**Kick-off: hydraulic timber grab with rotator for loader cranes**

A plant rental firm wants a timber grab for its lorry and tractor cranes. Customers handle stumps, brushwood, split firewood and short logs, often with untrained operators. Grabs come back bent, dry of grease and with torn hoses. We plan 120 a year at a middle price: repairable and solid, without luxuries.

**What it must do**
- Lift 1,000 kg, including an awkward stump that bears on only part of the grab.
- Keep hold of split logs 300 mm long.
- Open to at least 1,300 mm across the tips, and close fully within 2.5 s.
- Turn endlessly both ways at 20 rev/min, with 720 N m available at 200 bar.
- Hang and swing freely from the crane.

**Limits**
- Mass: 240 kg at most, since it comes off the crane's payload.
- Closed, no wider than 1,000 mm, to ride behind the cab.
- No more than 1,300 mm from the crane pin to the lowest point.

**What it connects to**
- A 40 mm crane pin, with room for an 85 mm wide eye.
- Four crane hoses with G3/8 ends to ISO 228. They must not twist as the grab turns.
- Two valve spools at 200 bar, relieved at 250 bar. One gives up to 10 l/min for turning, the other 19 l/min for the grab. There is no electrical supply.
- The cranes run on ISO VG 46 oil.

**Where it works**
Outdoors all year, from −10 to 35 °C, in rain, mud and bark. It will be dropped, dragged and pushed into heaps.

**Service**
One fitter with hand tools must be able to change a hose, a worn joint or a leaking seal in the rental yard, without cutting or welding. A bent structure should be repairable by an ordinary local workshop.

The designer's answer:

**What a stump does to the grab**

The payload weighs 9.8 kN. With the grab it puts about 12 kN on the crane pin. The hard case is an uneven stump, so I let three tines carry everything, 3.27 kN each. Timber resting on a slope of 45° wedges the tines apart.

Turning has its own load. A tonne of 2 m logs has an inertia of 1,000 × 2² / 12 = 333 kg m². The 720 N m asked for, if it held at speed, would bring it to 20 rev/min in about one second. At the 250 bar relief setting the torque rises to 900 N m, and the steelwork must take that.

**Five tines, each with its own cylinder**

A two-jaw grab suits long parallel logs but spills brushwood and short pieces, so I use curved tines around a centre. Four would leave 368 mm between neighbours at the widest part of the inside. Five leave 287 mm. Six brackets of 116 mm width would collide at their inner edges, 98 mm from the axis.

Short logs still need something across the gaps. Each tine carries four hoops of 30 × 15 mm flat bar. They alternate along the gap with those of the next tine, so neighbours do not meet when closing. The two larger hoops alone would let a log 145 mm thick through endwise. A crossbar of 15 mm square bar between their legs brings that down to about 100 mm, the same as in the smaller ones.

One central cylinder with links would be cheaper, but it moves all the tines alike and a stump would touch only some of them. Five cylinders piped in parallel let each tine close until it meets wood.

**Cylinder bore: between grip and speed**

The tine pivots 190 mm from the axis. On the 45° slope the timber's push is 3.27 / cos 45° = 4.6 kN, and it passes 400 mm from the pivot, which makes 1.85 kN m.

A 40 mm bore gives 1,257 mm² × 20 N/mm² = 25 kN, or 24 kN after seal friction. Its lever is 88 to 89 mm at the ends of travel and 103 mm at best. That leaves about 1.9 kN m after pin friction. A 32 mm bore would give 1.2 kN m and let go.

Five strokes of 105 mm take 0.66 l, or 2.1 s at 19 l/min. A 50 mm bore would need 3.3 s. The stroke turns each tine through 61.5°.

The cylinder lies between the tine's side plates under a guard plate, which shields most of it from logs. The price is access.

**Tines and head from plate**

Cast tines would need patterns and are harder for a local shop to mend. I use laser-cut S355, some of it rolled, welded into boxes 86 mm wide. The plate is 6.35 mm thick. At 250 bar a tip presses with about 3.5 kN; on a 365 mm arm and a section modulus of 22,200 mm³, where the back plate begins, that is about 58 MPa. Knocks set the thickness, not bending.

The head has a 15.9 mm top plate and a 9.5 mm bottom plate, with five folded brackets of 7.9 mm plate let into both. A bent bar eye is welded beneath.

The joint pins work hardest. When a tine grips at 45°, its pivot pin carries 14.2 kN at each end, 25.5 mm from bush centre to boss centre: 362 N m on 767 mm³, or 472 MPa at 200 bar and 590 MPa at 250. S355 would yield, so the pins are quenched and tempered 42CrMo4, which yields at 750 MPa in this size. Fatigue at the cross-drilled grease hole must still be worked out. They run in replaceable bronze bushes.

**A rotator without gears**

A slewing ring with a pinion needs a gear motor, and a cover to keep bark out of its teeth. A vane motor drives the shaft directly. Its cam ring has two lobes, with radii of 48 and 56 mm and a height of 52 mm. Displacement is 2π(5.6² − 4.8²) × 5.2 = 272 cm³ per turn, which gives 865 N m at 200 bar. I count on 720 N m after friction.

Eight tool-steel vanes, pushed out by springs and oil, run in a 42CrMo4 shaft. The cam ring is milled from steel sold at 450 HB, so no quenching distorts its track. The rotor's rim keeps 0.25 mm from the cam, because the ring goes oval under pressure.

The shaft also passes the grab's oil through ring grooves between five seals. The crane's hoses therefore connect to the top of the rotator, which does not turn with the grab, and cannot twist.

**What hangs on what**

The load hangs on a needle thrust bearing under the rotor. The shaft is 55 mm thick below and 45 mm above, so oil can add up to 785 mm² × 25 N/mm² = 20 kN, for 32 kN in all. A second bearing takes the push when the grab is pressed into a heap. Two bushes 146 mm apart take tilting.

Eight M10 screws of class 10.9 hold the housing. If 250 bar filled the whole 119 mm sealing ring, each would carry 35 kN, plus 1.5 kN of load, against a proof load of 48 kN. The preload that keeps the joint shut is not set yet.

The flange hub is pressed on and backed by two keys. The keys alone would carry 900 N m at about 155 MPa, and their C45 yields above 340 MPa.

The swing link must resist the rotator's torque as well as the weight. With its legs 82 mm apart between centres, 900 N m puts 11.0 kN on each. Over 73 mm that bends the 65 × 20 mm bar to 57 MPa. It also twists the bar's bridge with up to 801 N m. In a bar 15 mm thick that would mean about 200 MPa of shear, which is close to yield for S355; at 20 mm it is about 114 MPa. The tube welded across the bridge stiffens it; how much must be tested, and the welds' fatigue under reversing torque calculated. The swing pin sees 263 N m from torque and 142 N m from weight, at right angles: 299 N m on 1,510 mm³ beside its grease bore, or 198 MPa against the 750 MPa of its 42CrMo4.

**Ten hoses inside the brackets**

A manifold under the shaft feeds two quarter-inch hoses to each cylinder. They run inside the bracket, away from branches. Each manifold port faces the space between two brackets, where a straight socket reaches its bolt.

**Building and repairing it**

The head and tines are welded first, then reamed and painted. The complete rotator is lowered on to the top plate, its manifold passing through, and screwed on from below through holes in the bottom plate. The manifold hoses follow. Each cylinder is pinned and its hoses bolted on in the open, then the tine slides over it.

Spring pins lock the joint pins, so hand tools suffice. Seventeen grease nipples serve the joints. Changing a hose means taking off the tine and unpinning the cylinder, because hoses are fed in through the empty bracket.

**Check against the brief**

- Payload 1,000 kg: met by calculation for a centred load, where five tines at 45° need 1.96 / cos 45° × 0.4 = 1.11 kN m each and have 1.9; proof lift to follow.
- Uneven stump: missed for want of margin. Three equally loaded tines just hold at 45°, 1.9 against 1.85 kN m; steeper contact or fewer tines rely on friction. The lock valves below must add margin, and a test must then show it.
- Split logs of 300 mm: missed for thin ones. One lying endwise may still slip through a hoop if it is thinner than about 100 mm, and the closed tips leave a hole 2 × 66 = 132 mm across. The tines need tapered tips that reach further in, and the hoops more crossbars; then the hold must be tested.
- Opening 1,300 mm: met, with a 1,454 mm circle through the tips and 1,383 mm between the two farthest apart.
- Closing in 2.5 s: met with warm oil, 2.1 s at the full 19 l/min; to be tested in the cold.
- Torque 720 N m: to be tested, since it depends on friction and on the link's bridge.
- Speed 20 rev/min: met at light torque, where it needs 5.4 l/min. Missed at full torque: I expect about 8 l/min of warm oil to leak past the rotor, which leaves 2 l/min, or 7 rev/min. Does the buyer accept that, or can the spool give 5.4 + 8 = 13.4 l/min?
- Endless turning: met, as no stop limits it and the oil crosses in ring grooves.
- Crane connections: met for the hoses, with four fixed G3/8 ports. The link's eye is drawn at exactly 40 mm bore and 85 mm width, so both still need play and a tolerance.
- Free swing: to be tested. The bare link swings 90° each way, but near the ends it comes close to the hose ports, so the crane's hoses and lugs may stop it sooner.
- Mass 240 kg: estimated at 218 kg before the lock valves, which add to it; to be weighed.
- Closed width 1,000 mm: met, 884 mm.
- Hanging length 1,300 mm: met, 1,179 mm.
- Work at −10 °C: missed at full speed. With VG 46 oil I expect the vanes to lag below about −2 °C at 20 rev/min. The operator must turn slowly until the oil warms, or the crane needs a VG 46 oil that thickens less in the cold, to be tried at −10 °C. VG 32 would not do: warm, it would leak about 8 × 46 / 32 = 11.5 l/min at 200 bar, more than the spool's 10 l/min. Which will the buyer accept?
- Work at 35 °C: not shown. Thinner oil leaks more, so the turning speed has to be calculated for the hottest oil.
- Rain, mud and bark: to be tested. Wipers guard the rotator and the cylinder rods.
- Yard service by one fitter: to be tested. To reach the rotator's shaft seal, the pressed flange hub must be pulled off with about 64 kN, or 92 kN at the tightest fit, which would otherwise take a hydraulic puller. A puller plate for the flange's five M16 threads is therefore to come with the grab, with a sleeve for the shaft's M45 thread so that it also presses the hub back on: 92 / 5 = 18.4 kN a screw, or about 0.2 × 16 × 18.4 = 59 N m, is work for a spanner. Nothing needs cutting or welding, but a tine must come off for its cylinder or hoses.
- Repair of bent structure: met, since head and tines are welded S355 throughout.
- Dropping, dragging and pushing into heaps: to be tested.
- Middle price: not costed; this must follow for 120 a year before release.

Two more points stay open. The rotator has no brake, so leakage lets it creep under a steady side pull: can the buyer work with that, or must a brake be added? The tips are S355 and will wear; they are built up again by welding, unless the buyer wants them in wear steel.

Holding the load when a hose bursts is missed. Each cylinder needs a lock valve at its closing port, so that trapped oil holds the tine; pins and cylinders must then be worked out for that oil's pressure, and room found for the valve, since the guard plate swings close over that port.

The model that follows has no lock valves yet, and the puller plate and its sleeve are still to be drawn. I hold back its release until the valves, new tips, added crossbars and the eye's play are in it, the puller is drawn, the sums still owed are done and the buyer has answered on turning speed, cold oil, creep and wear.

design.py (build123d, millimetres) builds the pieces and their assembly, and ends with product, the parts list, where each made piece names the folder of its shop programs. Its other words: bodies: what moves as one, the first standing still; joins: how the copies of a body hold; joints: a tree, each at 0 in the pose drawn; stops: copies that meet at the end of a range; loops: pins that close a linkage; followers: pushed along until they touch; springs: their two ends; cables: drawn only; order: each copy with the way it comes from, and how far; show: about six seconds of the product at work; stands: false if it is held, hung or bolted down; mounted: what a wall, door or bench holds; part_of: the larger machine; carries: the load of its use; yearly: how many are made in a year; spec: the ratings, loads, sizes and flows of such a product; drives: what moves each axis; tools: tool points with their payload; tolerances: datums, sizes and fits that matter, by piece. Part 1 of 3:

FILE: design.py
from math import acos, asin, atan2, cos, degrees, radians, sin, sqrt, tan

from build123d import *


# ---------------------------------------------------------------- general
TINES = 5
SECTOR = 360 / TINES
AXIS_HEIGHT = 381.3
WORKING_BAR, PEAK_BAR = 200, 250
ROTATOR_TORQUE, TINE_TORQUE, CYLINDER_PUSH = 720, 1900, 24000  # N m, N m and N at working pressure, after friction
PAYLOAD_KG = 1000
EDGE = 1  # chamfer and lead-in
SLOT_PLAY = 0.3  # welded pieces in laser-cut openings
DRILL_POINT = 118
CORD, CORD_GROOVE, CORD_DEPTH = 2, 2.65, 1.55  # static O-rings of 90 Shore A, squeezed 22%
GLIDE_W, GLIDE_DEPTH = 3.2, 3.75  # grooves of the rotary glide seals
RAMP_L, RAMP_DEPTH = 1.3, 0.75  # 30 degree lead-in on each edge that passes a glide seal
RELIEF, RELIEF_DEPTH = 3, 1.1  # thread reliefs

# Threads: major diameter, pitch, tap drill
M6, M8, M10, M16, M20 = (6, 1, 5), (8, 1.25, 6.8), (10, 1.5, 8.5), (16, 2, 14), (20, 2.5, 17.5)
M8_FINE, M16_FINE = (8, 1, 7), (16, 1.5, 14.5)
M44_FINE, M45_FINE = (44, 1.5, 42.5), (45, 1.5, 43.5)
G14, G38 = (13.16, 1.337, 11.8), (16.66, 1.337, 15)  # ISO 228 G1/4, G3/8

# ---------------------------------------------------------------- linkage: along the axis, out from the axis
PIVOT = Vector(0, 190)
BASE_PIN = Vector(-76, 259)
ROD_PIN = Vector(290, 374)
STROKE = 105

# ---------------------------------------------------------------- pins, bosses and bushes
PIN_BORE, PIN_D = 20, 19.94
BOSS_D = 40
SKIRT_D, SKIRT_H = 54, 7  # the fillet round each boss is turned on it
HEAD_BOSS_H, ROD_BOSS_H = 20, 22
CROSS_D, CROSS_FROM_END = 6, 7  # spring pins ISO 8752
SHORT_CROSS_L, LONG_CROSS_L = 40, 45
BUSH_D, BUSH_L = 23, 20  # wrapped bushes ISO 3547
BUSH_PRESS, BUSH_PLAY = 0.06, 0.04
CENTRE_DEPTH, CENTRE_ANGLE = 3.5, 60  # centre holes in the ends of the bright pins
RECESS_D, RECESS_DEPTH = 15, 10
GREASE_D, GREASE_AT, GREASE_DEPTH = 4, 73, 76
NIPPLE_TAP = 8  # grease nipples DIN 71412

# ---------------------------------------------------------------- head
TOP_X, TOP_T, TOP_R = -87, 15.88, 137
BOTTOM_X, BOTTOM_T, BOTTOM_REACH = 35, 9.53, 172
TONGUE_REACH = 148
ACCESS_D, TIE_ACCESS_D = 30, 12  # for a bit socket on an extension bar at the flange screws, and a key at the manifold screws
CHEEK_T, CHEEK_OUT, CHEEK_BEND = 7.94, 58, 10
CHEEK_GAP = 2 * (CHEEK_OUT - CHEEK_T)
HEAD_PIN_L = 2 * (CHEEK_OUT + HEAD_BOSS_H)
EAVE_X, ROOF_ANGLE = -149, 60
ROOF_IN, ROOF_OUT = 120, 255
CHEEK_FOOT, CHEEK_END = 98, 55
BASE_LOBE_R, CHEEK_SHOULDER, SHOULDER_R = 37, 243, 50
WINDOW_X, WINDOW_TOP, WINDOW_R = (-50, 18), 135, (15, 28)
EAVE_BEND_X = EAVE_X + (CHEEK_BEND + CHEEK_T) * tan(radians(ROOF_ANGLE / 2))
LOAD_EYE_D, LOAD_EYE_R, LOAD_EYE_LEG = 14, 28, 28
LOAD_EYE_X = 61

# ---------------------------------------------------------------- tine
TINE_W, PLATE_T = 86, 6.35
TINE_GAP = TINE_W - 2 * PLATE_T
ROD_PIN_L = TINE_W + 2 * ROD_BOSS_H
ROOT_R = 38
NOTCH_R = 29
GUARD_CORNER = Vector(14, 385)
HUMP_CENTRE, HUMP_R, HUMP_START = Vector(230, 258), 182, 92.5
BACK_CENTRE, BACK_R, BACK_START, BACK_END = Vector(363, -15), 405, 91, 28
BELLY_CENTRE, BELLY_R, BELLY_END = Vector(367, -8), 311, 14.5
TIP = Vector(678, 66)
BULKHEAD_ANGLE = 245
VENT_D, VENT_FROM_END = 7, 12  # vents the box for welding, and is welded shut last against the rain
PIVOT_TUBE_L = 99
HOOP_W, HOOP_T, HOOP_EDGE, HOOP_BEND = 30, 15, 3, 28
HOOP_SLOPE, HOOP_LEAN = 41, 6.5
SMALL_HOOP, LARGE_HOOP = (180, 49), (260, 66)  # span, leg
SMALL_HOOP_SEATS = [(Vector(182, 267), 29, 1), (Vector(625, 194), -53, -1)]  # middle, slant, side
LARGE_HOOP_SEATS = [(Vector(480, 285), -21, 1), (Vector(340, 299), 4, -1)]
CROSSBAR_AT = 45  # up the legs of the large hoops, just below their bends

# ---------------------------------------------------------------- cylinder 40/25, lengths from the base pin
BARREL_D, ROD_BORE, ROD_D = 50, 25, 24.9
BORE, PISTON_D = 40, 39.9
EYE_L, EYE_GAP, EYE_SEAT, EYE_NIPPLE = 55, 56, 15, 105
BASE_EYE_L = PIVOT_TUBE_L  # it fills the bracket, so that its bushes bear close to the cheeks
# The cap is a cup that carries the base port; its seam lies 6 beyond that port's boss.
CAP_NECK, CAP_RIM, CAP_FLOOR, CAP_BORE, BARREL_START, CAP_FACE = 20.5, 22, 30, 34, 57, 60
CAP_BEVEL, CAP_WELD = 3, 4.5  # width and depth of the groove for the cap's seam
HONE_RELIEF_D, HONE_RELIEF_L = 40.5, 8  # the bore is honed after all welding, and the hone runs out here
PISTON_L, PISTON_NOSE, PISTON_NOSE_D = 44, 20, 32
PISTON_SEAL_AT, PISTON_SEAL_D, SEAL_W = 29, 30, 6
STUB_BORE, STUB_D, STUB_L, STUB_THREAD = 18, 17.95, 18, 24
GLAND_NOSE, GLAND_RING_AT, GLAND_THREAD_AT, GLAND_SEAT, GLAND_L = 12, 18, 32, 50, 62
GLAND_D, NOSE_D = 39.94, 34
ROD_SEAL_AT, ROD_SEAL_D, WIPER_AT, WIPER_D, WIPER_W = 38, 31, 55, 31, 4
WIPER_LIP_D = 27.5  # the wiper's housing is ISO 6195 type C, and its scraping lip stands out through this bore
BARREL_THREAD, BARREL_LEAD = 20, 3.5
SPANNER_D, SPANNER_DEPTH, PISTON_SPANNER_R, GLAND_SPANNER_R = 4, 5, 12, 20
GLAND_AT = CAP_FACE + PISTON_L - PISTON_NOSE + STROKE
BARREL_L = GLAND_AT + GLAND_SEAT - BARREL_START
CYLINDER_PORTS = [(36, 18), (GLAND_AT + GLAND_NOSE / 2, -18)]  # from the base pin, lean
PORT_D, PORT_H, PORT_FOOT, PORT_HOLE, PORT_WAY = 24, 19, 3, 8, 5
PORT_TAP, PORT_DRILL = 12.5, 15
BANJO_H, BANJO_FACE_D, BANJO_D, BANJO_REACH, BANJO_WASHER_T = 17, 22, 27, 55, 1.5
BANJO_BOLT_L, BANJO_BOLT_AF, BANJO_BOLT_HEAD, BANJO_BOLT_BORE = 30, 22, 7, 9
FERRULE_D, FERRULE_L, HOSE_D = 17, 30, 12
BANJO_GROOVE = 2  # the oil's way round the bolt
HOSE_END_H, HOSE_END_FACE_D, HOSE_END_D, HOSE_END_REACH = 14, 20, 24, 48  # G1/4 banjos on the manifold
END_BOLT_L, END_BOLT_AF, END_BOLT_HEAD, END_BOLT_BORE = 28, 19, 6, 7
HOSE_PASS, HOSE_PASS_ASIDE, HOSE_PASS_ANGLE = Vector(-90, 160), 34, 150  # where the hoses enter the bracket

# ---------------------------------------------------------------- rotator, heights from the head's top plate
ROTATOR_TURN = -45
FLANGE_D, FLANGE_T = 172, 35
HUB_D, HUB_TOP = 70, 47
FLANGE_PCD, FLANGE_HOLE, FLANGE_TAP, FLANGE_DRILL = 140, 17.5, 23, 28
PILOT_D, PILOT_H = 90, 8
NUT_SEAT = -PILOT_H
HOUSING_Z, SNOUT_D, SNOUT_KNEE, SNOUT_ROOT_D, SNOUT_TOP, HOUSING_D = 38, 88, 71, 108, 88, 160
RING_Z, RING_H, RING_R, RIB_R, RIB_BLEND = 108, 52, 73, 10, 10
COVER_Z = RING_Z + RING_H
COVER_D, GUARD_TOP, GUARD_T = 200, 193, 12.7
GUARD_Z = GUARD_TOP - GUARD_T
GUARD_R, GUARD_EAR_R, GUARD_EAR_AT, GUARD_EAR_ANGLE = 104, 55, 102, 77
GUARD_SLOT_R, GUARD_SLOT_W, GUARD_SLOT_START, GUARD_SLOT_ARC = 86, 28, 41, 29  # the opening at the root of the ear
COVER_FLAT, COVER_FLAT_ANGLE = 87, 58  # the cover's rim is cut back under that opening
GUARD_SEAT_D, GUARD_PCD, GUARD_HOLE, GUARD_SINK, GUARD_SCREW_SUNK = 156, 180, 9, 18, 0.05
CROWN_D, CROWN_TOP, CROWN_BACK = 144, 222, 53
SWING_Z = 256
LUG_W, LUG_R, LUG_FOOT, LUG_BLEND, SWING_BORE = 60, 32, 88, 10, 25
SWING_BUSH_D, SWING_BUSH_L = 28, 25  # wrapped bushes ISO 3547
INLET_Z, INLET_FACE = 208.5, 70
INLET_TAP, INLET_DRILL = 14, 20  # G3/8 ports to ISO 1179
UNION_Z, UNION_PITCH = 165.5, 13  # five seals lie in the head, with a ring groove of the shaft between each two
UNION_SEALS = [UNION_Z + k * UNION_PITCH for k in range(5)]
OIL_GROOVES = [z + UNION_PITCH / 2 for z in UNION_SEALS[:-1]]
MOTOR_LINES = list(zip((22.5, -67.5), OIL_GROOVES[:2]))  # angle of the port, height of its ring groove
GRAB_LINES = list(zip((-7.5, -37.5), OIL_GROOVES[2:]))
SCREWS, SCREW_PCD, SCREW_HOLE, SCREW_SINK_D, SCREW_SEAT = 8, 136, 11, 17.5, 98.5
SCREW_TAP, SCREW_DRILL = 22, 26
DOWEL_D, DOWEL_L, DOWEL_R, DOWEL_REAM, DOWEL_DRILL = 8, 70, 66.5, 10, 12
DOWEL_OVER = 0.01  # the pins are ground to m6
CAM_MINOR, CAM_MAJOR, CAM_TURN = 48, 56, -22.5
DOWEL_ANGLES = (CAM_TURN, CAM_TURN + 180)
FACE_RING_D = 119
KIDNEY_R, KIDNEY_W, KIDNEY_ARC, KIDNEY_DEPTH, RISER_D = 51, 8, 34, 4, 7
ROOT_KIDNEY_R, ROOT_KIDNEY_ARC, ROOT_KIDNEY_DEPTH = 32, 20, 2  # fills and empties the room under a vane on a ramp
WEEP_D = 8  # from the swing pin's grease room: it greases and vents the journal's bush, and lets no rain in
PLUG_TAP, PLUG_DRILL, PLUG_L, CROSS_WAY = 10, 14, 8, 6.5
VANES, VANE_H, VANE_TIP_R, SLOT_W, SLOT_FLOOR = 8, 19, 10, 8, 28.5
VANE_PLAY = 0.12  # a vane stays free while the loaded tooth beside it bends into its slot
VANE_T = SLOT_W - VANE_PLAY
FOOT_GROOVE_D, FOOT_GROOVE_DEPTH = 6.35, 1.2  # leads cold oil along under a vane that starts to rise
SLOT_ROOT_R, VANE_HEEL_R = 2.3, 2  # the slots' roots are rounded against fatigue, and the vanes' heels to clear them
# Flutes lead the higher pressure under a vane that seals, and so hold it against the cam
FLUTE_PITCH, FLUTE_L, FLUTE_H, FLUTE_DEPTH, FLUTE_R = 27, 11, 9, 0.5, 6.35
ROTOR_PLAY = 0.02  # at each face; rotor, vanes and cam ring are ground as a set
ROTOR_GAP = 0.25  # at the rim, where the cam ring goes oval under pressure
ROTOR_Z, ROTOR_H, ROTOR_R = RING_Z + ROTOR_PLAY, RING_H - 2 * ROTOR_PLAY, CAM_MINOR - ROTOR_GAP
SPRING_D, SPRING_WIRE, SPRING_COILS, SPRING_FREE, POCKET_D, POCKET_DEPTH = 5, 0.5, 20, 34, 5.5, 14
# Two needle thrust bearings clasp the housing without end play: the upper carries the hanging load, the lower the crane's push.
# Each gives about 0.004 under 20 kN, so the rotor touches neither face.
THRUST_D, THRUST_H, THRUST_SEAT_H, THRUST_SEAT_BORE, MAIN_D = 78, 13, 5, 57, 55  # AXK 5578 between washers 81111
THRUST_FIT_D, THRUST_ROOM_D = 78.1, 79  # the fixed washer slips in, the turning one runs clear
SHIM_BORE, SHIM_D, SHIM_T = 60, 77, 2  # ground to measure: the upper centres the rotor, the lower takes up the end play
THRUST_Z = ROTOR_Z - THRUST_H
SHIM_Z, PUSH_SEAT_Z = THRUST_Z - SHIM_T, HUB_TOP + THRUST_H + SHIM_T
# Two wrapped bushes ISO 3547, 146 apart, take side loads and tilting.
GUIDE_D, GUIDE_W, GUIDE_Z = 60, 20, 72.5
TOP_BUSH_BORE, TOP_BUSH_D, TOP_BUSH_L, TOP_BUSH_Z = 40, 44, 12, 223
MAIN_SEAL_Z, SNOUT_BORE = 66.5, 55.2
HUB_WIPER_D, HUB_WIPER_W = 80, 5
JOURNAL_D, UNION_BORE, JOURNAL_ROOM, RUN_PLAY, SEAT_PLAY, SHAFT_PLAY = 45, 45.15, 1, 0.08, 0.02, 0.01
JOURNAL_END, JOURNAL_TOP = TOP_BUSH_Z - JOURNAL_ROOM, TOP_BUSH_Z + TOP_BUSH_L
OIL_GROOVE_W, OIL_GROOVE_D, UNION_WAY = 5, 36.5, 5.5
# The hub is drawn on by the shaft's own thread. Its press fit holds 1600 N m at a friction of 0.12, and the keys back it up.
SEAT_D, SEAT_PRESS, SEAT_Z, SHAFT_END, SPIGOT_D, SPIGOT_L = 50, 0.05, -5, -22, 42, 1
KEY_W, KEY_H, KEY_L, KEY_Z, KEY_FLOOR, KEY_ROOF = 14, 9, 45, 20.5, 19.5, 28.8  # DIN 6885
NUT_D, NUT_H = 65, 10  # DIN 981 KM9
TAB_RING_D, TAB_D, TAB_T, TAB_W, TABS, TAB_SLOT_W = 56, 69, 1.25, 6, 13, 6.35  # tab washer DIN 5406 MB9
GALLERY_AT, OIL_WAY = 10, 6  # all crossings of oil ways are deburred thermally and flushed

# ---------------------------------------------------------------- manifold, depths from the shaft's end
MANIFOLD_D, MANIFOLD_L, MANIFOLD_NECK, MANIFOLD_FLAT = 73, 70, 18, 34
MANIFOLD_TURN = SECTOR / 2  # each port faces the window between two brackets, where a straight socket reaches its bolt
MANIFOLD_ROWS, OUTLET_TAP, OUTLET_DRILL, SPOKE_D, FEED_AT = (31, 58), 13.5, 16, 5, 12.5  # G1/4 ports to ISO 1179
FEED_RING_D = 17
TIE_R, TIE_ANGLE, TIE_HOLE, TIE_TAP, TIE_DRILL = 15, 108, 6.6, 13, 17

# ---------------------------------------------------------------- swing link
LINK_L, LINK_FALL, LINK_SWING = 115, 75, 90
FORK_W, FORK_GAP, FORK_BEND = 65, 62, 30
FORK_T = 20  # the fork carries the rotator's torque as well as the load; it is bent hot, since cold its outside would stretch by 33%
FORK_OUT = FORK_GAP / 2 + FORK_T
LINK_TUBE_D, LINK_TUBE_L, CRANE_PIN_D = 64, 85, 40
SWING_PIN_D, SWING_THREAD_L = 24.92, 32
SWING_HEAD_D, SWING_HEAD_AF, SWING_HEAD_H = 38, 32, 10
KEEPER_W, KEEPER_L, KEEPER_T = 12, 32, 7.94  # lies against a flat of the pin's head, so that the pin turns only in its bushes
WASHER_D, WASHER_BORE, WASHER_T = 40, 21, 3


def polar(radius, angle):
    return Vector(radius * cos(radians(angle)), radius * sin(radians(angle)))


def heading(way):
    return degrees(atan2(way.Y, way.X))


def run_to_circle(start, angle, centre, radius):
    """How far a line runs from a point outside a circle until it meets it."""
    along = (centre - start).dot(polar(1, angle))
    return along - sqrt(along**2 - (centre - start).length ** 2 + radius**2)


def tangent_point(start, centre, radius, side):
    """Where a line from a point touches a circle."""
    return centre + polar(radius, heading(start - centre) + side * degrees(acos(radius / (start - centre).length)))


# The triangle of pivot, base pin and rod pin gives the opening.
CYLINDER_L, CYLINDER_ANGLE = (ROD_PIN - BASE_PIN).length, heading(ROD_PIN - BASE_PIN)
BASE_ARM, ROD_ARM = (BASE_PIN - PIVOT).length, (ROD_PIN - PIVOT).length
SHUT_ANGLE = heading(BASE_PIN - PIVOT) - heading(ROD_PIN - PIVOT)
OPENING = SHUT_ANGLE - degrees(acos((BASE_ARM**2 + ROD_ARM**2 - (CYLINDER_L - STROKE) ** 2) / (2 * BASE_ARM * ROD_ARM)))
CYLINDER_SWING = heading(PIVOT + polar(ROD_ARM, heading(ROD_PIN - PIVOT) + OPENING) - BASE_PIN) - CYLINDER_ANGLE
ROD_L = CYLINDER_L - EYE_SEAT - GLAND_AT

# Corners of the tine, and the plates between its sides
GUARD_END = HUMP_CENTRE + polar(HUMP_R, HUMP_START)
GUARD_L = (GUARD_END - GUARD_CORNER).length
NAPE, HEEL = BACK_CENTRE + polar(BACK_R, BACK_START), BACK_CENTRE + polar(BACK_R, BACK_END)
TOE_ANGLE = heading(TIP - HEEL)
HEEL_SETBACK = PLATE_T * tan(radians(BACK_END - 90 - TOE_ANGLE) / 2)
TOE_L = (TIP - HEEL).length - HEEL_SETBACK
BACK_ARC = BACK_START - BACK_END - degrees(HEEL_SETBACK / (BACK_R - PLATE_T))
BELLY_START = heading(tangent_point(PIVOT, BELLY_CENTRE, BELLY_R + ROOT_R, -1) - BELLY_CENTRE)
BELLY_STRAIGHT = sqrt((PIVOT - BELLY_CENTRE).length ** 2 - (BELLY_R + ROOT_R) ** 2)
TOE_INSIDE = HEEL + polar(PLATE_T, TOE_ANGLE - 90)
BELLY_STOP = TOE_INSIDE + polar(run_to_circle(TOE_INSIDE, TOE_ANGLE, BELLY_CENTRE, BELLY_R + PLATE_T), TOE_ANGLE)
BELLY_ARC = BELLY_START - heading(BELLY_STOP - BELLY_CENTRE)
BULKHEAD_TOP = BACK_CENTRE + polar(BACK_R - PLATE_T, BACK_START) + polar(PLATE_T, BULKHEAD_ANGLE + 90)
BULKHEAD_L = run_to_circle(BULKHEAD_TOP, BULKHEAD_ANGLE, BELLY_CENTRE, BELLY_R + PLATE_T)


# ================================================================ shared features
def half_section(*corners):
    """The section of a turned piece, from (diameter, z) corners."""
    with BuildSketch(Plane.XZ) as section:
        with BuildLine():
            Polyline(*[(d / 2, z) for d, z in corners], close=True)
        make_face()
    return section.sketch


def band(inner, outer, z, width):
    """The section of a plain ring or groove."""
    return half_section((inner, z), (outer, z), (outer, z + width), (inner, z + width))


def drilling(d, depth, mouth_d=0, mouth_depth=0):
    """What a drill takes out below z = 0, with a tapped or reamed mouth."""
    point = d / 2 / tan(radians(DRILL_POINT / 2))
    mouth = [(mouth_d, 0), (mouth_d, -mouth_depth), (d, -mouth_depth)] if mouth_d else [(d, 0)]
    with BuildPart() as hole:
        revolve(half_section((0, 0), *mouth, (d, -depth), (0, -depth - point)), Axis.Z)
    return hole.part


def tapping(thread, tap_depth, drill_depth):
    return drilling(thread[2], drill_depth, thread[0], tap_depth)


def centre_hole():
    with BuildPart() as hole:
        revolve(half_section((0, 0), (2 * CENTRE_DEPTH * tan(radians(CENTRE_ANGLE / 2)), 0), (0, -CENTRE_DEPTH)), Axis.Z)
    return hole.part


def radial(radius, angle, z):
    """A place on a round piece, with its z pointing outward."""
    return Location(Plane(polar(radius, angle) + Vector(0, 0, z), x_dir=(0, 0, 1), z_dir=polar(1, angle)))


def underside(radius, angle, z):
    """A place on a face that looks down."""
    return Location(polar(radius, angle) + Vector(0, 0, z), (180, 0, 0))


def spaced(count, first=0):
    return [first + k * 360 / count for k in range(count)]


GALLERY_ANGLES, TIE_ANGLES = spaced(2, MANIFOLD_TURN), [MANIFOLD_TURN + side * TIE_ANGLE for side in (1, -1)]


# ================================================================ head
def make_top_plate():
    with BuildPart() as plate:
        with BuildSketch():
            Circle(TOP_R)
            with PolarLocations(CHEEK_FOOT, TINES):
                Rectangle(TOP_R, 2 * CHEEK_OUT + SLOT_PLAY, align=(Align.MIN, Align.CENTER), mode=Mode.SUBTRACT)
            Circle((PILOT_D + SLOT_PLAY) / 2, mode=Mode.SUBTRACT)
            with PolarLocations(FLANGE_PCD / 2, TINES, SECTOR / 2):
                Circle(FLANGE_HOLE / 2, mode=Mode.SUBTRACT)
        extrude(amount=TOP_T)
    return plate.part


def make_bottom_plate():
    outer, inner = CHEEK_OUT + SLOT_PLAY, CHEEK_GAP / 2 - SLOT_PLAY
    slot = [(TONGUE_REACH, inner), (CHEEK_FOOT, inner), (CHEEK_FOOT, outer), (BOTTOM_REACH, outer)]
    side = [Vector(r, -w) for r, w in reversed(slot)] + [Vector(r, w) for r, w in slot]
    with BuildPart() as plate:
        with BuildSketch():
            Polygon(*[corner.rotate(Axis.Z, angle) for angle in spaced(TINES) for corner in side], align=None)
            with PolarLocations(FLANGE_PCD / 2, TINES, SECTOR / 2):
                Circle(ACCESS_D / 2, mode=Mode.SUBTRACT)
            with Locations(*[polar(TIE_R, angle) for angle in TIE_ANGLES]):
                Circle(TIE_ACCESS_D / 2, mode=Mode.SUBTRACT)
            with PolarLocations(LOAD_EYE_R, 2, SECTOR / 2):
                Circle((LOAD_EYE_D + SLOT_PLAY) / 2, mode=Mode.SUBTRACT)
        extrude(amount=BOTTOM_T)
    return plate.part


def cheek_outline(ridge_x):
    """One side of the bracket, from the ridge of its roof to the tine's end."""
    eave, shoulder = Vector(EAVE_BEND_X, ROOF_OUT), Vector(CHEEK_END, CHEEK_SHOULDER)
    rise, fall = tangent_point(eave, BASE_PIN, BASE_LOBE_R, -1), tangent_point(shoulder, BASE_PIN, BASE_LOBE_R, 1)
    window = [(WINDOW_X[0], CHEEK_FOOT), (WINDOW_X[0], WINDOW_TOP), (WINDOW_X[1], WINDOW_TOP), (WINDOW_X[1], CHEEK_FOOT)]
    with BuildSketch() as cheek:
        with BuildLine():
            Polyline(rise, eave, (ridge_x, ROOF_OUT), (ridge_x, ROOF_IN), (TOP_X, ROOF_IN), (TOP_X, CHEEK_FOOT),
                     *window, (CHEEK_END, CHEEK_FOOT), shoulder, fall)
            RadiusArc(rise, fall, BASE_LOBE_R)
        make_face()
        for corner, radius in zip((shoulder, *window[1:3]), (SHOULDER_R, *WINDOW_R)):
            fillet(cheek.vertices().sort_by_distance(corner)[0], radius)
        with Locations(PIVOT, BASE_PIN):
            Circle((BOSS_D + SLOT_PLAY) / 2, mode=Mode.SUBTRACT)
    return cheek.sketch


def make_bracket():
    ridge_x = EAVE_X - CHEEK_OUT / tan(radians(ROOF_ANGLE))
    with BuildPart() as bracket:
        for wall, mode in ((0, Mode.ADD), (CHEEK_T, Mode.SUBTRACT)):
            half, eave = CHEEK_OUT - wall, EAVE_X + wall * tan(radians(ROOF_ANGLE / 2))
            with BuildSketch(Plane.XZ) as section:
                Polygon((2 * CHEEK_END, half), (eave, half), (eave - half / tan(radians(ROOF_ANGLE)), 0),
                        (eave, -half), (2 * CHEEK_END, -half), align=None)
                fillet(section.vertices().sort_by(Axis.X)[:3], CHEEK_BEND + CHEEK_T - wall)
            extrude(amount=-2 * ROOF_OUT, mode=mode)
        extrude(cheek_outline(ridge_x), amount=CHEEK_GAP, both=True, mode=Mode.INTERSECT)
    return bracket.part


def make_load_eye():
    with BuildPart() as eye:
        with BuildLine(Plane.XZ) as path:
            Line((-LOAD_EYE_R, LOAD_EYE_LEG), (-LOAD_EYE_R, 0))
            CenterArc((0, 0), LOAD_EYE_R, 180, 180)
            Line((LOAD_EYE_R, 0), (LOAD_EYE_R, LOAD_EYE_LEG))
        with BuildSketch(Plane((-LOAD_EYE_R, 0, LOAD_EYE_LEG))):
            Circle(LOAD_EYE_D / 2)
        sweep(path=path.line)
    return eye.part


# Bosses: height above the plate, length of the shank through it
PIVOT_BOSS = (HEAD_BOSS_H, CHEEK_T)  # the base pins have the same bosses, flush with the inside of the cheek
ROD_BOSS = (ROD_BOSS_H, (TINE_W - EYE_GAP) / 2)


def pin_boss(height, shank, locks=False):
    """A boss whose skirt seats on the plate; the one that locks the pin has a cross hole."""
    with BuildPart() as boss:
        revolve(half_section((PIN_BORE, -shank), (BOSS_D, -shank), (BOSS_D, 0), (SKIRT_D, 0), (SKIRT_D, EDGE),
                             (BOSS_D, SKIRT_H), (BOSS_D, height), (PIN_BORE, height)), Axis.Z)
        rims = boss.edges().filter_by(GeomType.CIRCLE).group_by(Axis.Z)
        chamfer(rims[0] + rims[-1], EDGE)
        if locks:
            with Locations((0, 0, height - CROSS_FROM_END)):
                Cylinder(CROSS_D / 2, SKIRT_D, rotation=(0, 90, 0), mode=Mode.SUBTRACT)
    return boss.part


def make_pivot_boss():
    return pin_boss(*PIVOT_BOSS)


def make_pivot_lock_boss():
    return pin_boss(*PIVOT_BOSS, locks=True)


def make_rod_boss():
    return pin_boss(*ROD_BOSS)


def make_rod_lock_boss():
    return pin_boss(*ROD_BOSS, locks=True)


def spoke_depth(row, angle):
    """The spokes of a row meet in the middle; the lower row's first runs on to its feed."""
    return MANIFOLD_FLAT + (FEED_AT if (row, angle) == (MANIFOLD_ROWS[1], 0) else EDGE)


def make_manifold():
    with BuildPart() as manifold:
        revolve(half_section((0, 0), (SPIGOT_D, 0), (SPIGOT_D, -MANIFOLD_NECK), (MANIFOLD_D, -MANIFOLD_NECK),
                             (MANIFOLD_D, -MANIFOLD_L), (0, -MANIFOLD_L)), Axis.Z)
        with PolarLocations(MANIFOLD_FLAT, TINES):
            Box(MANIFOLD_D, MANIFOLD_D, MANIFOLD_L, align=(Align.MIN, Align.CENTER, Align.MAX), mode=Mode.SUBTRACT)
        for row, side in zip(MANIFOLD_ROWS, (1, -1)):
            for angle in spaced(TINES):
                with Locations(radial(MANIFOLD_FLAT, angle, -row)):
                    add(tapping(G14, OUTLET_TAP, OUTLET_DRILL), mode=Mode.SUBTRACT)
                    add(drilling(SPOKE_D, spoke_depth(row, angle)), mode=Mode.SUBTRACT)
            with Locations((side * FEED_AT, 0)):
                add(drilling(OIL_WAY, row), mode=Mode.SUBTRACT)
            with Locations((side * GALLERY_AT, 0)):
                Hole(FEED_RING_D / 2, CORD_DEPTH)
        with Locations(*[polar(TIE_R, side * TIE_ANGLE) for side in (1, -1)]):
            Hole(TIE_HOLE / 2)
    return manifold.part


# ================================================================ tine
def make_tine_side():
    notch_angle = heading(BASE_PIN - PIVOT) - OPENING  # the notch takes the base boss when the tine is open
    notch, throat = PIVOT + polar(BASE_ARM, notch_angle), PIVOT + polar(BASE_ARM - NOTCH_R, notch_angle)
    lip = tangent_point(GUARD_CORNER, notch, NOTCH_R, -1)
    root_top, root_bottom = tangent_point(throat, PIVOT, ROOT_R, 1), PIVOT - polar(ROOT_R, BELLY_START)
    belly_start, belly_end = (BELLY_CENTRE + polar(BELLY_R, angle) for angle in (BELLY_START, BELLY_END))
    with BuildPart() as side:
        with BuildSketch():
            with BuildLine():
                Polyline(lip, GUARD_CORNER, GUARD_END)
                RadiusArc(GUARD_END, NAPE, HUMP_R)
                RadiusArc(NAPE, HEEL, BACK_R)
                Polyline(HEEL, TIP, belly_end)
                RadiusArc(belly_start, belly_end, BELLY_R)
                Line(belly_start, root_bottom)
                ThreePointArc(root_bottom, PIVOT - Vector(ROOT_R, 0), root_top)
                Line(root_top, throat)
                RadiusArc(lip, throat, NOTCH_R)
            make_face()
            with Locations(PIVOT, ROD_PIN):
                Circle((BOSS_D + SLOT_PLAY) / 2, mode=Mode.SUBTRACT)
        extrude(amount=PLATE_T, dir=(0, 0, 1))
    return side.part


def rolled_strip(radius, arc, straight=0):
    """A plate between the tine's sides that curves up from the origin, after a straight."""
    middle = PLATE_T / 2
    with BuildPart() as strip:
        with BuildSketch(Plane.YZ) as section:
            with Locations((0, middle)):
                Rectangle(TINE_GAP, PLATE_T)
        revolve(axis=Axis((0, 0, radius + PLATE_T), (0, -1, 0)), revolution_arc=arc)
        if straight:
            extrude(section.sketch, amount=-straight)
    return strip.part


def flat_strip(length, vent=False):
    with BuildPart() as strip:
        with BuildSketch():
            with Locations((length / 2, 0)):
                Rectangle(length, TINE_GAP)
            if vent:
                with Locations((length - VENT_FROM_END, 0)):
                    Circle(VENT_D / 2, mode=Mode.SUBTRACT)
        extrude(amount=PLATE_T)
    return strip.part


def make_tine_belly():
    return rolled_strip(BELLY_R, BELLY_ARC, BELLY_STRAIGHT)


def make_tine_back():
    return rolled_strip(BACK_R - PLATE_T, BACK_ARC)


def make_cylinder_guard():
    return flat_strip(GUARD_L)


def make_toe_plate():
    return flat_strip(TOE_L)


def make_bulkhead():
    return flat_strip(BULKHEAD_L, vent=True)


HOOP_TRIM = 3  # bar that is faced off each foot


def hoop(span, leg):
    """Flat bar bent to a gable. Its feet stand on z = 0 and it leans toward -y, into the grab."""
    lean = Plane.XZ.rotated((HOOP_LEAN, 0, 0))
    apex = leg + span / 2 * tan(radians(HOOP_SLOPE))
    with BuildPart() as bar:
        with BuildLine(lean) as path:
            FilletPolyline((-span / 2, -HOOP_TRIM), (-span / 2, leg), (0, apex), (span / 2, leg), (span / 2, -HOOP_TRIM), radius=HOOP_BEND)
        with BuildSketch(Plane(lean.from_local_coords((-span / 2, -HOOP_TRIM)), x_dir=(1, 0, 0), z_dir=lean.y_dir)):
            RectangleRounded(HOOP_T, HOOP_W, HOOP_EDGE)
        sweep(path=path.line)
        split(bisect_by=Plane.XY)
    return bar.part


def make_small_hoop():
    return hoop(*SMALL_HOOP)


def make_large_hoop():
    return hoop(*LARGE_HOOP)


def make_crossbar():
    """Square bar that fits between the legs of a large hoop."""
    with BuildPart() as bar:
        Box(LARGE_HOOP[0] - HOOP_T, HOOP_T, HOOP_T)
    return bar.part


def sleeve(outer, bore, length):
    """A chamfered tube about its middle."""
    with BuildPart() as tube:
        Cylinder(outer / 2, length)
        Hole(bore / 2)
        chamfer(tube.edges().filter_by(GeomType.CIRCLE), EDGE)
    return tube.part


def make_pivot_tube():
    return sleeve(BOSS_D, BUSH_D, PIVOT_TUBE_L)


def joint_pin(length, greased=False):
    with BuildPart() as pin:
        Cylinder(PIN_D / 2, length)
        chamfer(pin.edges().filter_by(GeomType.CIRCLE), EDGE)
        with Locations((0, 0, CROSS_FROM_END - length / 2)):
            Cylinder(CROSS_D / 2, BOSS_D, rotation=(0, 90, 0), mode=Mode.SUBTRACT)
        if greased:
            with Locations((0, 0, length / 2)):
                Hole(RECESS_D / 2, RECESS_DEPTH)
                add(tapping(M8_FINE, RECESS_DEPTH + NIPPLE_TAP, GREASE_DEPTH), mode=Mode.SUBTRACT)
            with Locations(radial(PIN_D / 2, 90, length / 2 - GREASE_AT)):
                add(drilling(GREASE_D, PIN_D / 2), mode=Mode.SUBTRACT)
        else:
            with Locations((0, 0, length / 2), underside(0, 0, -length / 2)):
                add(centre_hole(), mode=Mode.SUBTRACT)
    return pin.part


def make_pivot_pin():
    return joint_pin(HEAD_PIN_L, greased=True)


def make_base_pin():
    return joint_pin(HEAD_PIN_L)


def make_rod_pin():
    return joint_pin(ROD_PIN_L)


# ================================================================ cylinder
def bushed_eye(length):
    with BuildPart() as eye:
        add(sleeve(BOSS_D, BUSH_D, length))
        with Locations(radial(BOSS_D / 2, 0, 0)):
            Hole(ROD_BORE / 2, BOSS_D / 2 - EYE_SEAT)
        with Locations(radial(BOSS_D / 2, EYE_NIPPLE, 0)):
            Hole(M8_FINE[0] / 2, BOSS_D / 2)
    return eye.part


def make_cylinder_eye():
    return bushed_eye(EYE_L)


def make_base_eye():
    return bushed_eye(BASE_EYE_L)


BASE_PORT, ROD_PORT = (radial(BARREL_D / 2, lean, at) for at, lean in CYLINDER_PORTS)
BARREL_PORT = Pos(0, 0, -BARREL_START) * ROD_PORT


def make_barrel_cap():
    spigot = HONE_RELIEF_D - SLOT_PLAY
    with BuildPart() as cap:
        revolve(half_section((0, EYE_SEAT), (ROD_D, EYE_SEAT), (ROD_D, CAP_NECK), (BARREL_D, CAP_RIM), (BARREL_D, BARREL_START - CAP_BEVEL),
                             (BARREL_D - 2 * CAP_WELD, BARREL_START), (spigot, BARREL_START), (spigot, CAP_FACE), (0, CAP_FACE)), Axis.Z)
        chamfer(cap.edges().sort_by(Axis.Z)[-1], EDGE)
        with Locations((0, 0, CAP_FACE)):
            Hole(CAP_BORE / 2, CAP_FACE - CAP_FLOOR)
        with Locations(BASE_PORT):
            Hole(PORT_HOLE / 2, BARREL_D - BORE)
    return cap.part


def make_barrel():
    thread, minor, relief = BARREL_L - BARREL_THREAD, M44_FINE[2], BARREL_L - BARREL_THREAD - RELIEF
    with BuildPart() as barrel:
        revolve(half_section((BORE, HONE_RELIEF_L), (HONE_RELIEF_D, HONE_RELIEF_L - EDGE), (HONE_RELIEF_D, 0), (BARREL_D - 2 * EDGE, 0),
                             (BARREL_D, EDGE), (BARREL_D, BARREL_L), (M44_FINE[0], BARREL_L), (M44_FINE[0], thread), (minor, thread),
                             (minor, relief), (BORE, relief - BARREL_LEAD)), Axis.Z)
        revolve(band(BORE, M44_FINE[0] + SLOT_PLAY, relief, RELIEF), Axis.Z, mode=Mode.SUBTRACT)
        with Locations(BARREL_PORT):
            Hole(PORT_HOLE / 2, BARREL_D - BORE)
    return barrel.part


def make_port_boss():
    spigot = PORT_HOLE - SLOT_PLAY
    with BuildPart() as boss:
        revolve(half_section((PORT_WAY, -PORT_FOOT), (spigot, -PORT_FOOT), (spigot, 0), (PORT_D - 2 * PORT_FOOT, 0),
                             (PORT_D, PORT_FOOT), (PORT_D, PORT_H), (PORT_WAY, PORT_H)), Axis.Z)
        with Locations((0, 0, PORT_H)):
            add(tapping(G38, PORT_TAP, PORT_DRILL), mode=Mode.SUBTRACT)
    return boss.part


def make_piston_rod():
    end, thread = -STUB_L - STUB_THREAD, M16_FINE[0]
    with BuildPart() as rod:
        revolve(half_section((0, end), (thread - 2 * EDGE, end), (thread, end + EDGE), (thread, -STUB_L), (STUB_D, EDGE - STUB_L),
                             (STUB_D, 0), (ROD_D - EDGE, 0), (ROD_D, EDGE), (ROD_D, ROD_L), (0, ROD_L)), Axis.Z)
        revolve(band(thread - 2 * RELIEF_DEPTH, ROD_D, -STUB_L - RELIEF, RELIEF), Axis.Z, mode=Mode.SUBTRACT)
        revolve(band(STUB_BORE - 2 * CORD_DEPTH, ROD_D, -(STUB_L + CORD_GROOVE) / 2, CORD_GROOVE), Axis.Z, mode=Mode.SUBTRACT)
    return rod.part


def make_piston():
    with BuildPart() as piston:
        revolve(half_section((M16_FINE[0], 0), (PISTON_NOSE_D, 0), (PISTON_NOSE_D, PISTON_NOSE), (PISTON_D - 2 * EDGE, PISTON_NOSE),
                             (PISTON_D, PISTON_NOSE + EDGE), (PISTON_D, PISTON_L), (STUB_BORE, PISTON_L), (STUB_BORE, PISTON_L - STUB_L),
                             (M16_FINE[0], PISTON_L - STUB_L)), Axis.Z)
        chamfer(piston.edges().group_by(Axis.Z)[-1], EDGE / 2)
        revolve(band(PISTON_SEAL_D, BORE, PISTON_SEAL_AT, SEAL_W), Axis.Z, mode=Mode.SUBTRACT)
        with Locations(*[underside(PISTON_SPANNER_R, angle, 0) for angle in spaced(2)]):
            add(drilling(SPANNER_D, SPANNER_DEPTH), mode=Mode.SUBTRACT)
    return piston.part


def make_gland():
    thread = M44_FINE[0]
    with BuildPart() as gland:
        revolve(half_section((ROD_BORE, EDGE), (ROD_BORE + 2 * EDGE, 0), (NOSE_D, 0), (NOSE_D, GLAND_NOSE), (GLAND_D - 2 * EDGE, GLAND_NOSE),
                             (GLAND_D, GLAND_NOSE + EDGE), (GLAND_D, GLAND_THREAD_AT), (thread - 2 * EDGE, GLAND_THREAD_AT),
                             (thread, GLAND_THREAD_AT + EDGE), (thread, GLAND_SEAT), (BARREL_D, GLAND_SEAT), (BARREL_D, GLAND_L),
                             (WIPER_LIP_D, GLAND_L), (WIPER_LIP_D, WIPER_AT), (ROD_BORE, WIPER_AT)), Axis.Z)
        chamfer(gland.edges().group_by(Axis.Z)[-1], EDGE)
        for groove in (band(BORE - 2 * CORD_DEPTH, BORE, GLAND_RING_AT - CORD_GROOVE / 2, CORD_GROOVE),
                       band(thread - 2 * RELIEF_DEPTH, BARREL_D, GLAND_SEAT - RELIEF, RELIEF),
                       band(STUB_BORE, ROD_SEAL_D, ROD_SEAL_AT, SEAL_W),
                       band(STUB_BORE, WIPER_D, WIPER_AT, WIPER_W)):
            revolve(groove, Axis.Z, mode=Mode.SUBTRACT)
        with Locations((0, 0, GLAND_L)), PolarLocations(GLAND_SPANNER_R, 2):
            add(drilling(SPANNER_D, SPANNER_DEPTH), mode=Mode.SUBTRACT)
    return gland.part


# ================================================================ rotator
DOWEL_PILOT = DOWEL_D - 0.2


def dowel_hole():
    return drilling(DOWEL_PILOT, DOWEL_DRILL, DOWEL_D, DOWEL_REAM)


def arc_slot(radius, width, start, arc):
    with BuildSketch() as slot:
        with BuildLine(mode=Mode.PRIVATE):
            middle = CenterArc((0, 0), radius, start, arc)
        SlotArc(middle, width)
    return slot.sketch


def face_groove(z):
    """The section of an O-ring's groove in a face that looks up."""
    return band(FACE_RING_D - CORD_GROOVE, FACE_RING_D + CORD_GROOVE, z - CORD_DEPTH, CORD_DEPTH)


def lug_flank():
    """Where the lug's flank leaves its round top, and the two ends of its blend into the crown."""
    foot, centre = Vector(LUG_FOOT / 2, CROWN_TOP), Vector(0, SWING_Z)
    flank = tangent_point(foot, centre, LUG_R, 1)
    blend = LUG_BLEND / tan(radians(heading(flank - foot) / 2))
    return flank, foot + (flank - foot).normalized() * blend, foot + Vector(blend, 0)


def lug_outline():
    flank, knee, toe = lug_flank()
    with BuildSketch() as lug:
        with BuildLine():
            RadiusArc((0, SWING_Z + LUG_R), flank, LUG_R)
            Line(flank, knee)
            RadiusArc(knee, toe, -LUG_BLEND)
            Polyline(toe, (toe.X, CROWN_TOP - EDGE), (0, CROWN_TOP - EDGE))
            mirror(about=Plane.YZ)
        make_face()
    return lug.sketch


def risers():
    """Angle and depth of the hole from each kidney: up to its port, or up to the cross drilling."""
    return [hole for angle, z in MOTOR_LINES for hole in ((angle, INLET_Z - COVER_Z), (angle + 180, z - COVER_Z))]


def union_way(angle, z):
    """The mouth of a grab port, aimed at its ring groove."""
    return radial(INLET_FACE, angle, INLET_Z) * Rot(0, degrees(atan2(INLET_Z - z, INLET_FACE - (JOURNAL_D + GLIDE_DEPTH) / 2)), 0)


def cross_drilling_mouth(z):
    return (COVER_D if z < GUARD_Z else GUARD_SEAT_D) / 2


# Bore of the rotary union and seat of the journal's bush, from the mouth inward
HEAD_BORE = [(UNION_BORE + EDGE, COVER_Z), (UNION_BORE, COVER_Z + EDGE), (UNION_BORE, TOP_BUSH_Z - EDGE / 2), (TOP_BUSH_D, TOP_BUSH_Z + EDGE / 2),
             (TOP_BUSH_D, JOURNAL_TOP), (TOP_BUSH_BORE + EDGE, JOURNAL_TOP), (TOP_BUSH_BORE + EDGE, JOURNAL_TOP + JOURNAL_ROOM)]
WEEP_TOP = SWING_Z - SWING_BORE / 2
CROSS_END = JOURNAL_D / 2 - EDGE / 2  # the radius at which the cross drillings have broken through


def make_rotator_head():
    with BuildPart() as head:
        revolve(half_section((0, COVER_Z), (COVER_D - 8 * EDGE, COVER_Z), (COVER_D, COVER_Z + 4 * EDGE), (COVER_D, GUARD_Z), (GUARD_SEAT_D, GUARD_Z),
                             (GUARD_SEAT_D, GUARD_TOP), (CROWN_D, GUARD_TOP), (CROWN_D, CROWN_TOP - EDGE), (CROWN_D - 2 * EDGE, CROWN_TOP),
                             (0, CROWN_TOP)), Axis.Z)
        with Locations((0, CROWN_BACK, GUARD_TOP)):
            Box(CROWN_D, CROWN_D, CROWN_D, align=(Align.CENTER, Align.MIN, Align.MIN), mode=Mode.SUBTRACT)
        with Locations((0, 0, COVER_Z)), PolarLocations(COVER_FLAT, 1, COVER_FLAT_ANGLE):
            Box(CROWN_D, CROWN_D, CROWN_D, align=(Align.MIN, Align.CENTER, Align.CENTER), mode=Mode.SUBTRACT)
        extrude(Plane.YZ * lug_outline(), amount=LUG_W / 2, both=True)
        with Locations(*[radial(LUG_W / 2, angle, SWING_Z) for angle in spaced(2)]):
            CounterSinkHole(SWING_BUSH_D / 2, (SWING_BUSH_D + EDGE) / 2, LUG_W, counter_sink_angle=90)
        revolve(half_section((0, COVER_Z), *HEAD_BORE, (WEEP_D, HEAD_BORE[-1][1]), (WEEP_D, WEEP_TOP), (0, WEEP_TOP)), Axis.Z, mode=Mode.SUBTRACT)
        for z in UNION_SEALS:
            revolve(band(TOP_BUSH_D, JOURNAL_D + 2 * GLIDE_DEPTH, z - GLIDE_W / 2, GLIDE_W), Axis.Z, mode=Mode.SUBTRACT)
        for angle, z in MOTOR_LINES + GRAB_LINES:
            with Locations((0, 0, GUARD_TOP)), PolarLocations(INLET_FACE, 1, angle):
                Box(CROWN_D, CROWN_D, CROWN_TOP - GUARD_TOP, align=(Align.MIN, Align.CENTER, Align.MIN), mode=Mode.SUBTRACT)
            with Locations(radial(INLET_FACE, angle, INLET_Z)):
                add(tapping(G38, INLET_TAP, INLET_DRILL), mode=Mode.SUBTRACT)
        # Oil ways
        for angle, z in GRAB_LINES:
            with Locations(union_way(angle, z)):
                add(drilling(UNION_WAY, INLET_FACE - OIL_GROOVE_D / 2), mode=Mode.SUBTRACT)
        for angle, z in MOTOR_LINES:
            mouth = cross_drilling_mouth(z)
            with Locations(*[radial(mouth, way, z) for way in spaced(2, angle)]):
                add(tapping(M8_FINE, PLUG_TAP + EDGE, PLUG_DRILL), mode=Mode.SUBTRACT)
                add(drilling(CROSS_WAY, mouth - CROSS_END), mode=Mode.SUBTRACT)
        for angle, depth in risers():
            with BuildSketch(Plane.XY.offset(COVER_Z)):
                add(arc_slot(ROOT_KIDNEY_R, KIDNEY_W, angle - ROOT_KIDNEY_ARC / 2, ROOT_KIDNEY_ARC))
            extrude(amount=ROOT_KIDNEY_DEPTH, mode=Mode.SUBTRACT)
            with BuildSketch(Plane.XY.offset(COVER_Z)):
                add(arc_slot(KIDNEY_R, KIDNEY_W, angle - KIDNEY_ARC / 2, KIDNEY_ARC))
                SlotCenterPoint(polar((KIDNEY_R + ROOT_KIDNEY_R) / 2, angle), polar(KIDNEY_R - EDGE, angle), KIDNEY_W)
            extrude(amount=KIDNEY_DEPTH, mode=Mode.SUBTRACT)
            with Locations(underside(KIDNEY_R, angle, COVER_Z)):
                add(drilling(RISER_D, depth), mode=Mode.SUBTRACT)
        with Locations(*[underside(SCREW_PCD / 2, angle, COVER_Z) for angle in spaced(SCREWS)]):
            add(tapping(M10, SCREW_TAP, SCREW_DRILL), mode=Mode.SUBTRACT)
        with Locations(*[underside(DOWEL_R, angle, COVER_Z) for angle in DOWEL_ANGLES]):
            add(dowel_hole(), mode=Mode.SUBTRACT)
        with Locations((0, 0, GUARD_Z)), PolarLocations(GUARD_PCD / 2, 4):
            Hole(M8[0] / 2)
    return head.part


def cam_outline():
    """Two lobes: dwells of one vane pitch at both radii, joined by a tangent and an arc."""
    pitch = 360 / VANES
    blend = (CAM_MINOR - CAM_MAJOR * cos(radians(pitch))) / (1 - cos(radians(pitch)))
    with BuildSketch() as cam:
        with BuildLine():
            for lobe in spaced(2, CAM_TURN):
                CenterArc((0, 0), CAM_MAJOR, lobe - pitch / 2, pitch)
                CenterArc((0, 0), CAM_MINOR, lobe + 90 - pitch / 2, pitch)
                for side in (1, -1):
                    top, foot = lobe + side * pitch / 2, lobe + side * (90 - pitch / 2)
                    knee = polar(CAM_MAJOR - blend, top) + polar(blend, foot)
                    RadiusArc(polar(CAM_MAJOR, top), knee, -side * blend)
                    Line(knee, polar(CAM_MINOR, foot))
        make_face()
    return cam.sketch


def ribbed_outline():
    with BuildSketch() as outline:
        Circle(RING_R)
        with PolarLocations(SCREW_PCD / 2, SCREWS):
            Circle(RIB_R)
        fillet([v for v in outline.vertices() if Vector(v).length < RING_R + EDGE], RIB_BLEND)
    return outline.sketch


# With no cam grinder, the track is finish milled in steel that is sold hard, then polished, and never quenched
def make_cam_ring():
    with BuildPart() as ring:
        extrude(ribbed_outline(), amount=RING_H, dir=(0, 0, 1))
        extrude(cam_outline(), amount=RING_H, dir=(0, 0, 1), mode=Mode.SUBTRACT)
        with PolarLocations(SCREW_PCD / 2, SCREWS):
            Hole(SCREW_HOLE / 2)
        revolve(face_groove(RING_H), Axis.Z, mode=Mode.SUBTRACT)
        with PolarLocations(DOWEL_R, 2, CAM_TURN):
            Hole(DOWEL_D / 2)
    return ring.part


# The housing's bores, each from its mouth inward: for the upper thrust bearing, bush and seal, and for the wiper and lower thrust bearing
UPPER_POCKET = [(THRUST_ROOM_D, RING_Z), (THRUST_ROOM_D, THRUST_Z + THRUST_SEAT_H - EDGE), (THRUST_FIT_D, THRUST_Z + THRUST_SEAT_H - 2 * EDGE),
                (THRUST_FIT_D, SHIM_Z), (GUIDE_D + EDGE, SHIM_Z), (GUIDE_D, SHIM_Z - EDGE), (GUIDE_D, GUIDE_Z), (SNOUT_BORE, GUIDE_Z)]

LOWER_POCKET = [(HUB_WIPER_D + EDGE, HOUSING_Z), (HUB_WIPER_D, HOUSING_Z + EDGE), (HUB_WIPER_D, HOUSING_Z + EDGE + HUB_WIPER_W),
                (THRUST_ROOM_D, HOUSING_Z + EDGE + HUB_WIPER_W), (THRUST_ROOM_D, HUB_TOP + THRUST_H - THRUST_SEAT_H + EDGE),
                (THRUST_FIT_D, HUB_TOP + THRUST_H - THRUST_SEAT_H + 2 * EDGE), (THRUST_FIT_D, PUSH_SEAT_Z), (SNOUT_BORE, PUSH_SEAT_Z)]


def make_bearing_housing():
    with BuildPart() as housing:
        revolve(half_section((SNOUT_D - 2 * EDGE, HOUSING_Z), (SNOUT_D, HOUSING_Z + EDGE), (SNOUT_D, SNOUT_KNEE), (SNOUT_ROOT_D, SNOUT_TOP),
                             (HOUSING_D - 2 * EDGE, SNOUT_TOP), (HOUSING_D, SNOUT_TOP + EDGE), (HOUSING_D, RING_Z - EDGE),
                             (HOUSING_D - 2 * EDGE, RING_Z), *UPPER_POCKET, *reversed(LOWER_POCKET)), Axis.Z)
        revolve(band(SEAT_D, MAIN_D + 2 * GLIDE_DEPTH, MAIN_SEAL_Z, GLIDE_W), Axis.Z, mode=Mode.SUBTRACT)
        revolve(face_groove(RING_Z), Axis.Z, mode=Mode.SUBTRACT)
        with Locations(*[underside(SCREW_PCD / 2, angle, SNOUT_TOP) for angle in spaced(SCREWS)]):
            CounterBoreHole(SCREW_HOLE / 2, SCREW_SINK_D / 2, SCREW_SEAT - SNOUT_TOP)
        with Locations((0, 0, RING_Z)), Locations(*[polar(DOWEL_R, angle) for angle in DOWEL_ANGLES]):
            add(dowel_hole(), mode=Mode.SUBTRACT)
    return housing.part


def oil_groove_ramps(z):
    """The ramps on both sides of a ring groove, from the top down."""
    journal, half = JOURNAL_D - SHAFT_PLAY, OIL_GROOVE_W / 2
    return [(journal, z + half + RAMP_L), (journal - 2 * RAMP_DEPTH, z + half), (journal - 2 * RAMP_DEPTH, z - half), (journal, z - half - RAMP_L)]


def make_rotor_shaft():  # its seal tracks are induction hardened and ground
    thread, seat, rotor_top = M45_FINE[0], SEAT_D + SEAT_PRESS, ROTOR_Z + ROTOR_H
    main, journal, stub = (size - SHAFT_PLAY for size in (MAIN_D, JOURNAL_D, TOP_BUSH_BORE))
    with BuildPart() as shaft:
        revolve(half_section((0, SHAFT_END), (SPIGOT_D, SHAFT_END), (SPIGOT_D, SHAFT_END + SPIGOT_L), (thread, SHAFT_END + SPIGOT_L + M45_FINE[1]),
                             (thread, SEAT_Z), (seat - EDGE, SEAT_Z), (seat, SEAT_Z + EDGE), (seat, HUB_TOP), (main - 2 * RAMP_DEPTH, HUB_TOP),
                             (main, HUB_TOP + RAMP_L), (main, ROTOR_Z), (2 * ROTOR_R, ROTOR_Z), (2 * ROTOR_R, rotor_top), (journal, rotor_top),
                             (journal, JOURNAL_END - RAMP_L), (journal - 2 * RAMP_DEPTH, JOURNAL_END), (stub, JOURNAL_END),
                             (stub, JOURNAL_TOP - EDGE), (stub - EDGE, JOURNAL_TOP), (0, JOURNAL_TOP)), Axis.Z)
        revolve(band(thread - 2 * RELIEF_DEPTH, SEAT_D, SEAT_Z - RELIEF, RELIEF), Axis.Z, mode=Mode.SUBTRACT)
        for z in OIL_GROOVES:
            revolve(band(OIL_GROOVE_D, JOURNAL_D, z - OIL_GROOVE_W / 2, OIL_GROOVE_W), Axis.Z, mode=Mode.SUBTRACT)
            revolve(half_section(*oil_groove_ramps(z), (MAIN_D, z)), Axis.Z, mode=Mode.SUBTRACT)
        with BuildSketch(Plane.XY.offset(RING_Z)):
            with PolarLocations(SLOT_FLOOR, VANES):
                RectangleRounded(ROTOR_R, SLOT_W, SLOT_ROOT_R, align=(Align.MIN, Align.CENTER))
        extrude(amount=RING_H, mode=Mode.SUBTRACT)
        with BuildSketch(*[radial(KEY_FLOOR, angle, KEY_Z) for angle in spaced(2, 90)]):
            SlotOverall(KEY_L, KEY_W)
        extrude(amount=KEY_H, mode=Mode.SUBTRACT)
        with BuildSketch(*[radial(KEY_FLOOR, angle, SHAFT_END) for angle in spaced(2, 90)]):
            SlotCenterToCenter(2 * (NUT_SEAT - SHAFT_END), TAB_SLOT_W)
        extrude(amount=KEY_H, mode=Mode.SUBTRACT)
        # Two galleries take the grab's oil from the ring grooves to the shaft's end.
        for (_, z), angle in zip(GRAB_LINES, GALLERY_ANGLES):
            with Locations(polar(GALLERY_AT, angle) + Vector(0, 0, JOURNAL_TOP)):
                add(tapping(G14, PLUG_TAP, JOURNAL_TOP - SHAFT_END + EDGE), mode=Mode.SUBTRACT)
            with Locations(radial(JOURNAL_D / 2, angle, z)):
                add(drilling(OIL_WAY, JOURNAL_D / 2 - GALLERY_AT), mode=Mode.SUBTRACT)
        with Locations(*[underside(TIE_R, angle, SHAFT_END) for angle in TIE_ANGLES]):
            add(tapping(M6, TIE_TAP, TIE_DRILL), mode=Mode.SUBTRACT)
    return shaft.part


def make_bearing_shim():
    return ring(SHIM_BORE, SHIM_D, SHIM_T)


def make_vane():
    with BuildPart() as vane:
        Box(ROTOR_H, VANE_T, VANE_H, align=(Align.CENTER, Align.CENTER, Align.MIN))
        fillet(vane.edges().filter_by(Axis.X).group_by(Axis.Z)[0], VANE_HEEL_R)
        with BuildSketch(Plane.YZ):
            with Locations((0, VANE_H - VANE_TIP_R)):
                Circle(VANE_TIP_R)
        extrude(amount=ROTOR_H, both=True, mode=Mode.INTERSECT)
        Hole(POCKET_D / 2, POCKET_DEPTH)
        with Locations((0, 0, FOOT_GROOVE_DEPTH - FOOT_GROOVE_D / 2)):
            Cylinder(FOOT_GROOVE_D / 2, RING_H, rotation=(0, 90, 0), mode=Mode.SUBTRACT)
        with BuildSketch():
            with GridLocations(FLUTE_PITCH, VANE_T + 2 * (FLUTE_R - FLUTE_DEPTH), 2, 2):
                SlotCenterToCenter(FLUTE_L, 2 * FLUTE_R)
        extrude(amount=FLUTE_H, mode=Mode.SUBTRACT)
    return vane.part


VANE_ROOTS = {"out": CAM_MAJOR - VANE_H - SEAT_PLAY, "in": CAM_MINOR - VANE_H - SEAT_PLAY}
# Each spring stands on the two round roots of its slot.
SPRING_SEAT = SLOT_FLOOR + SLOT_ROOT_R - sqrt(SLOT_ROOT_R**2 - (SLOT_ROOT_R - (SLOT_W - SPRING_D) / 2) ** 2)


def spring_length(stand):
    return VANE_ROOTS[stand] + POCKET_DEPTH - SPRING_SEAT


def make_long_vane_spring():  # under a vane that stands out
    return ring(SPRING_D - 2 * SPRING_WIRE, SPRING_D, spring_length("out"))


def make_short_vane_spring():  # under a vane that is pushed in
    return ring(SPRING_D - 2 * SPRING_WIRE, SPRING_D, spring_length("in"))
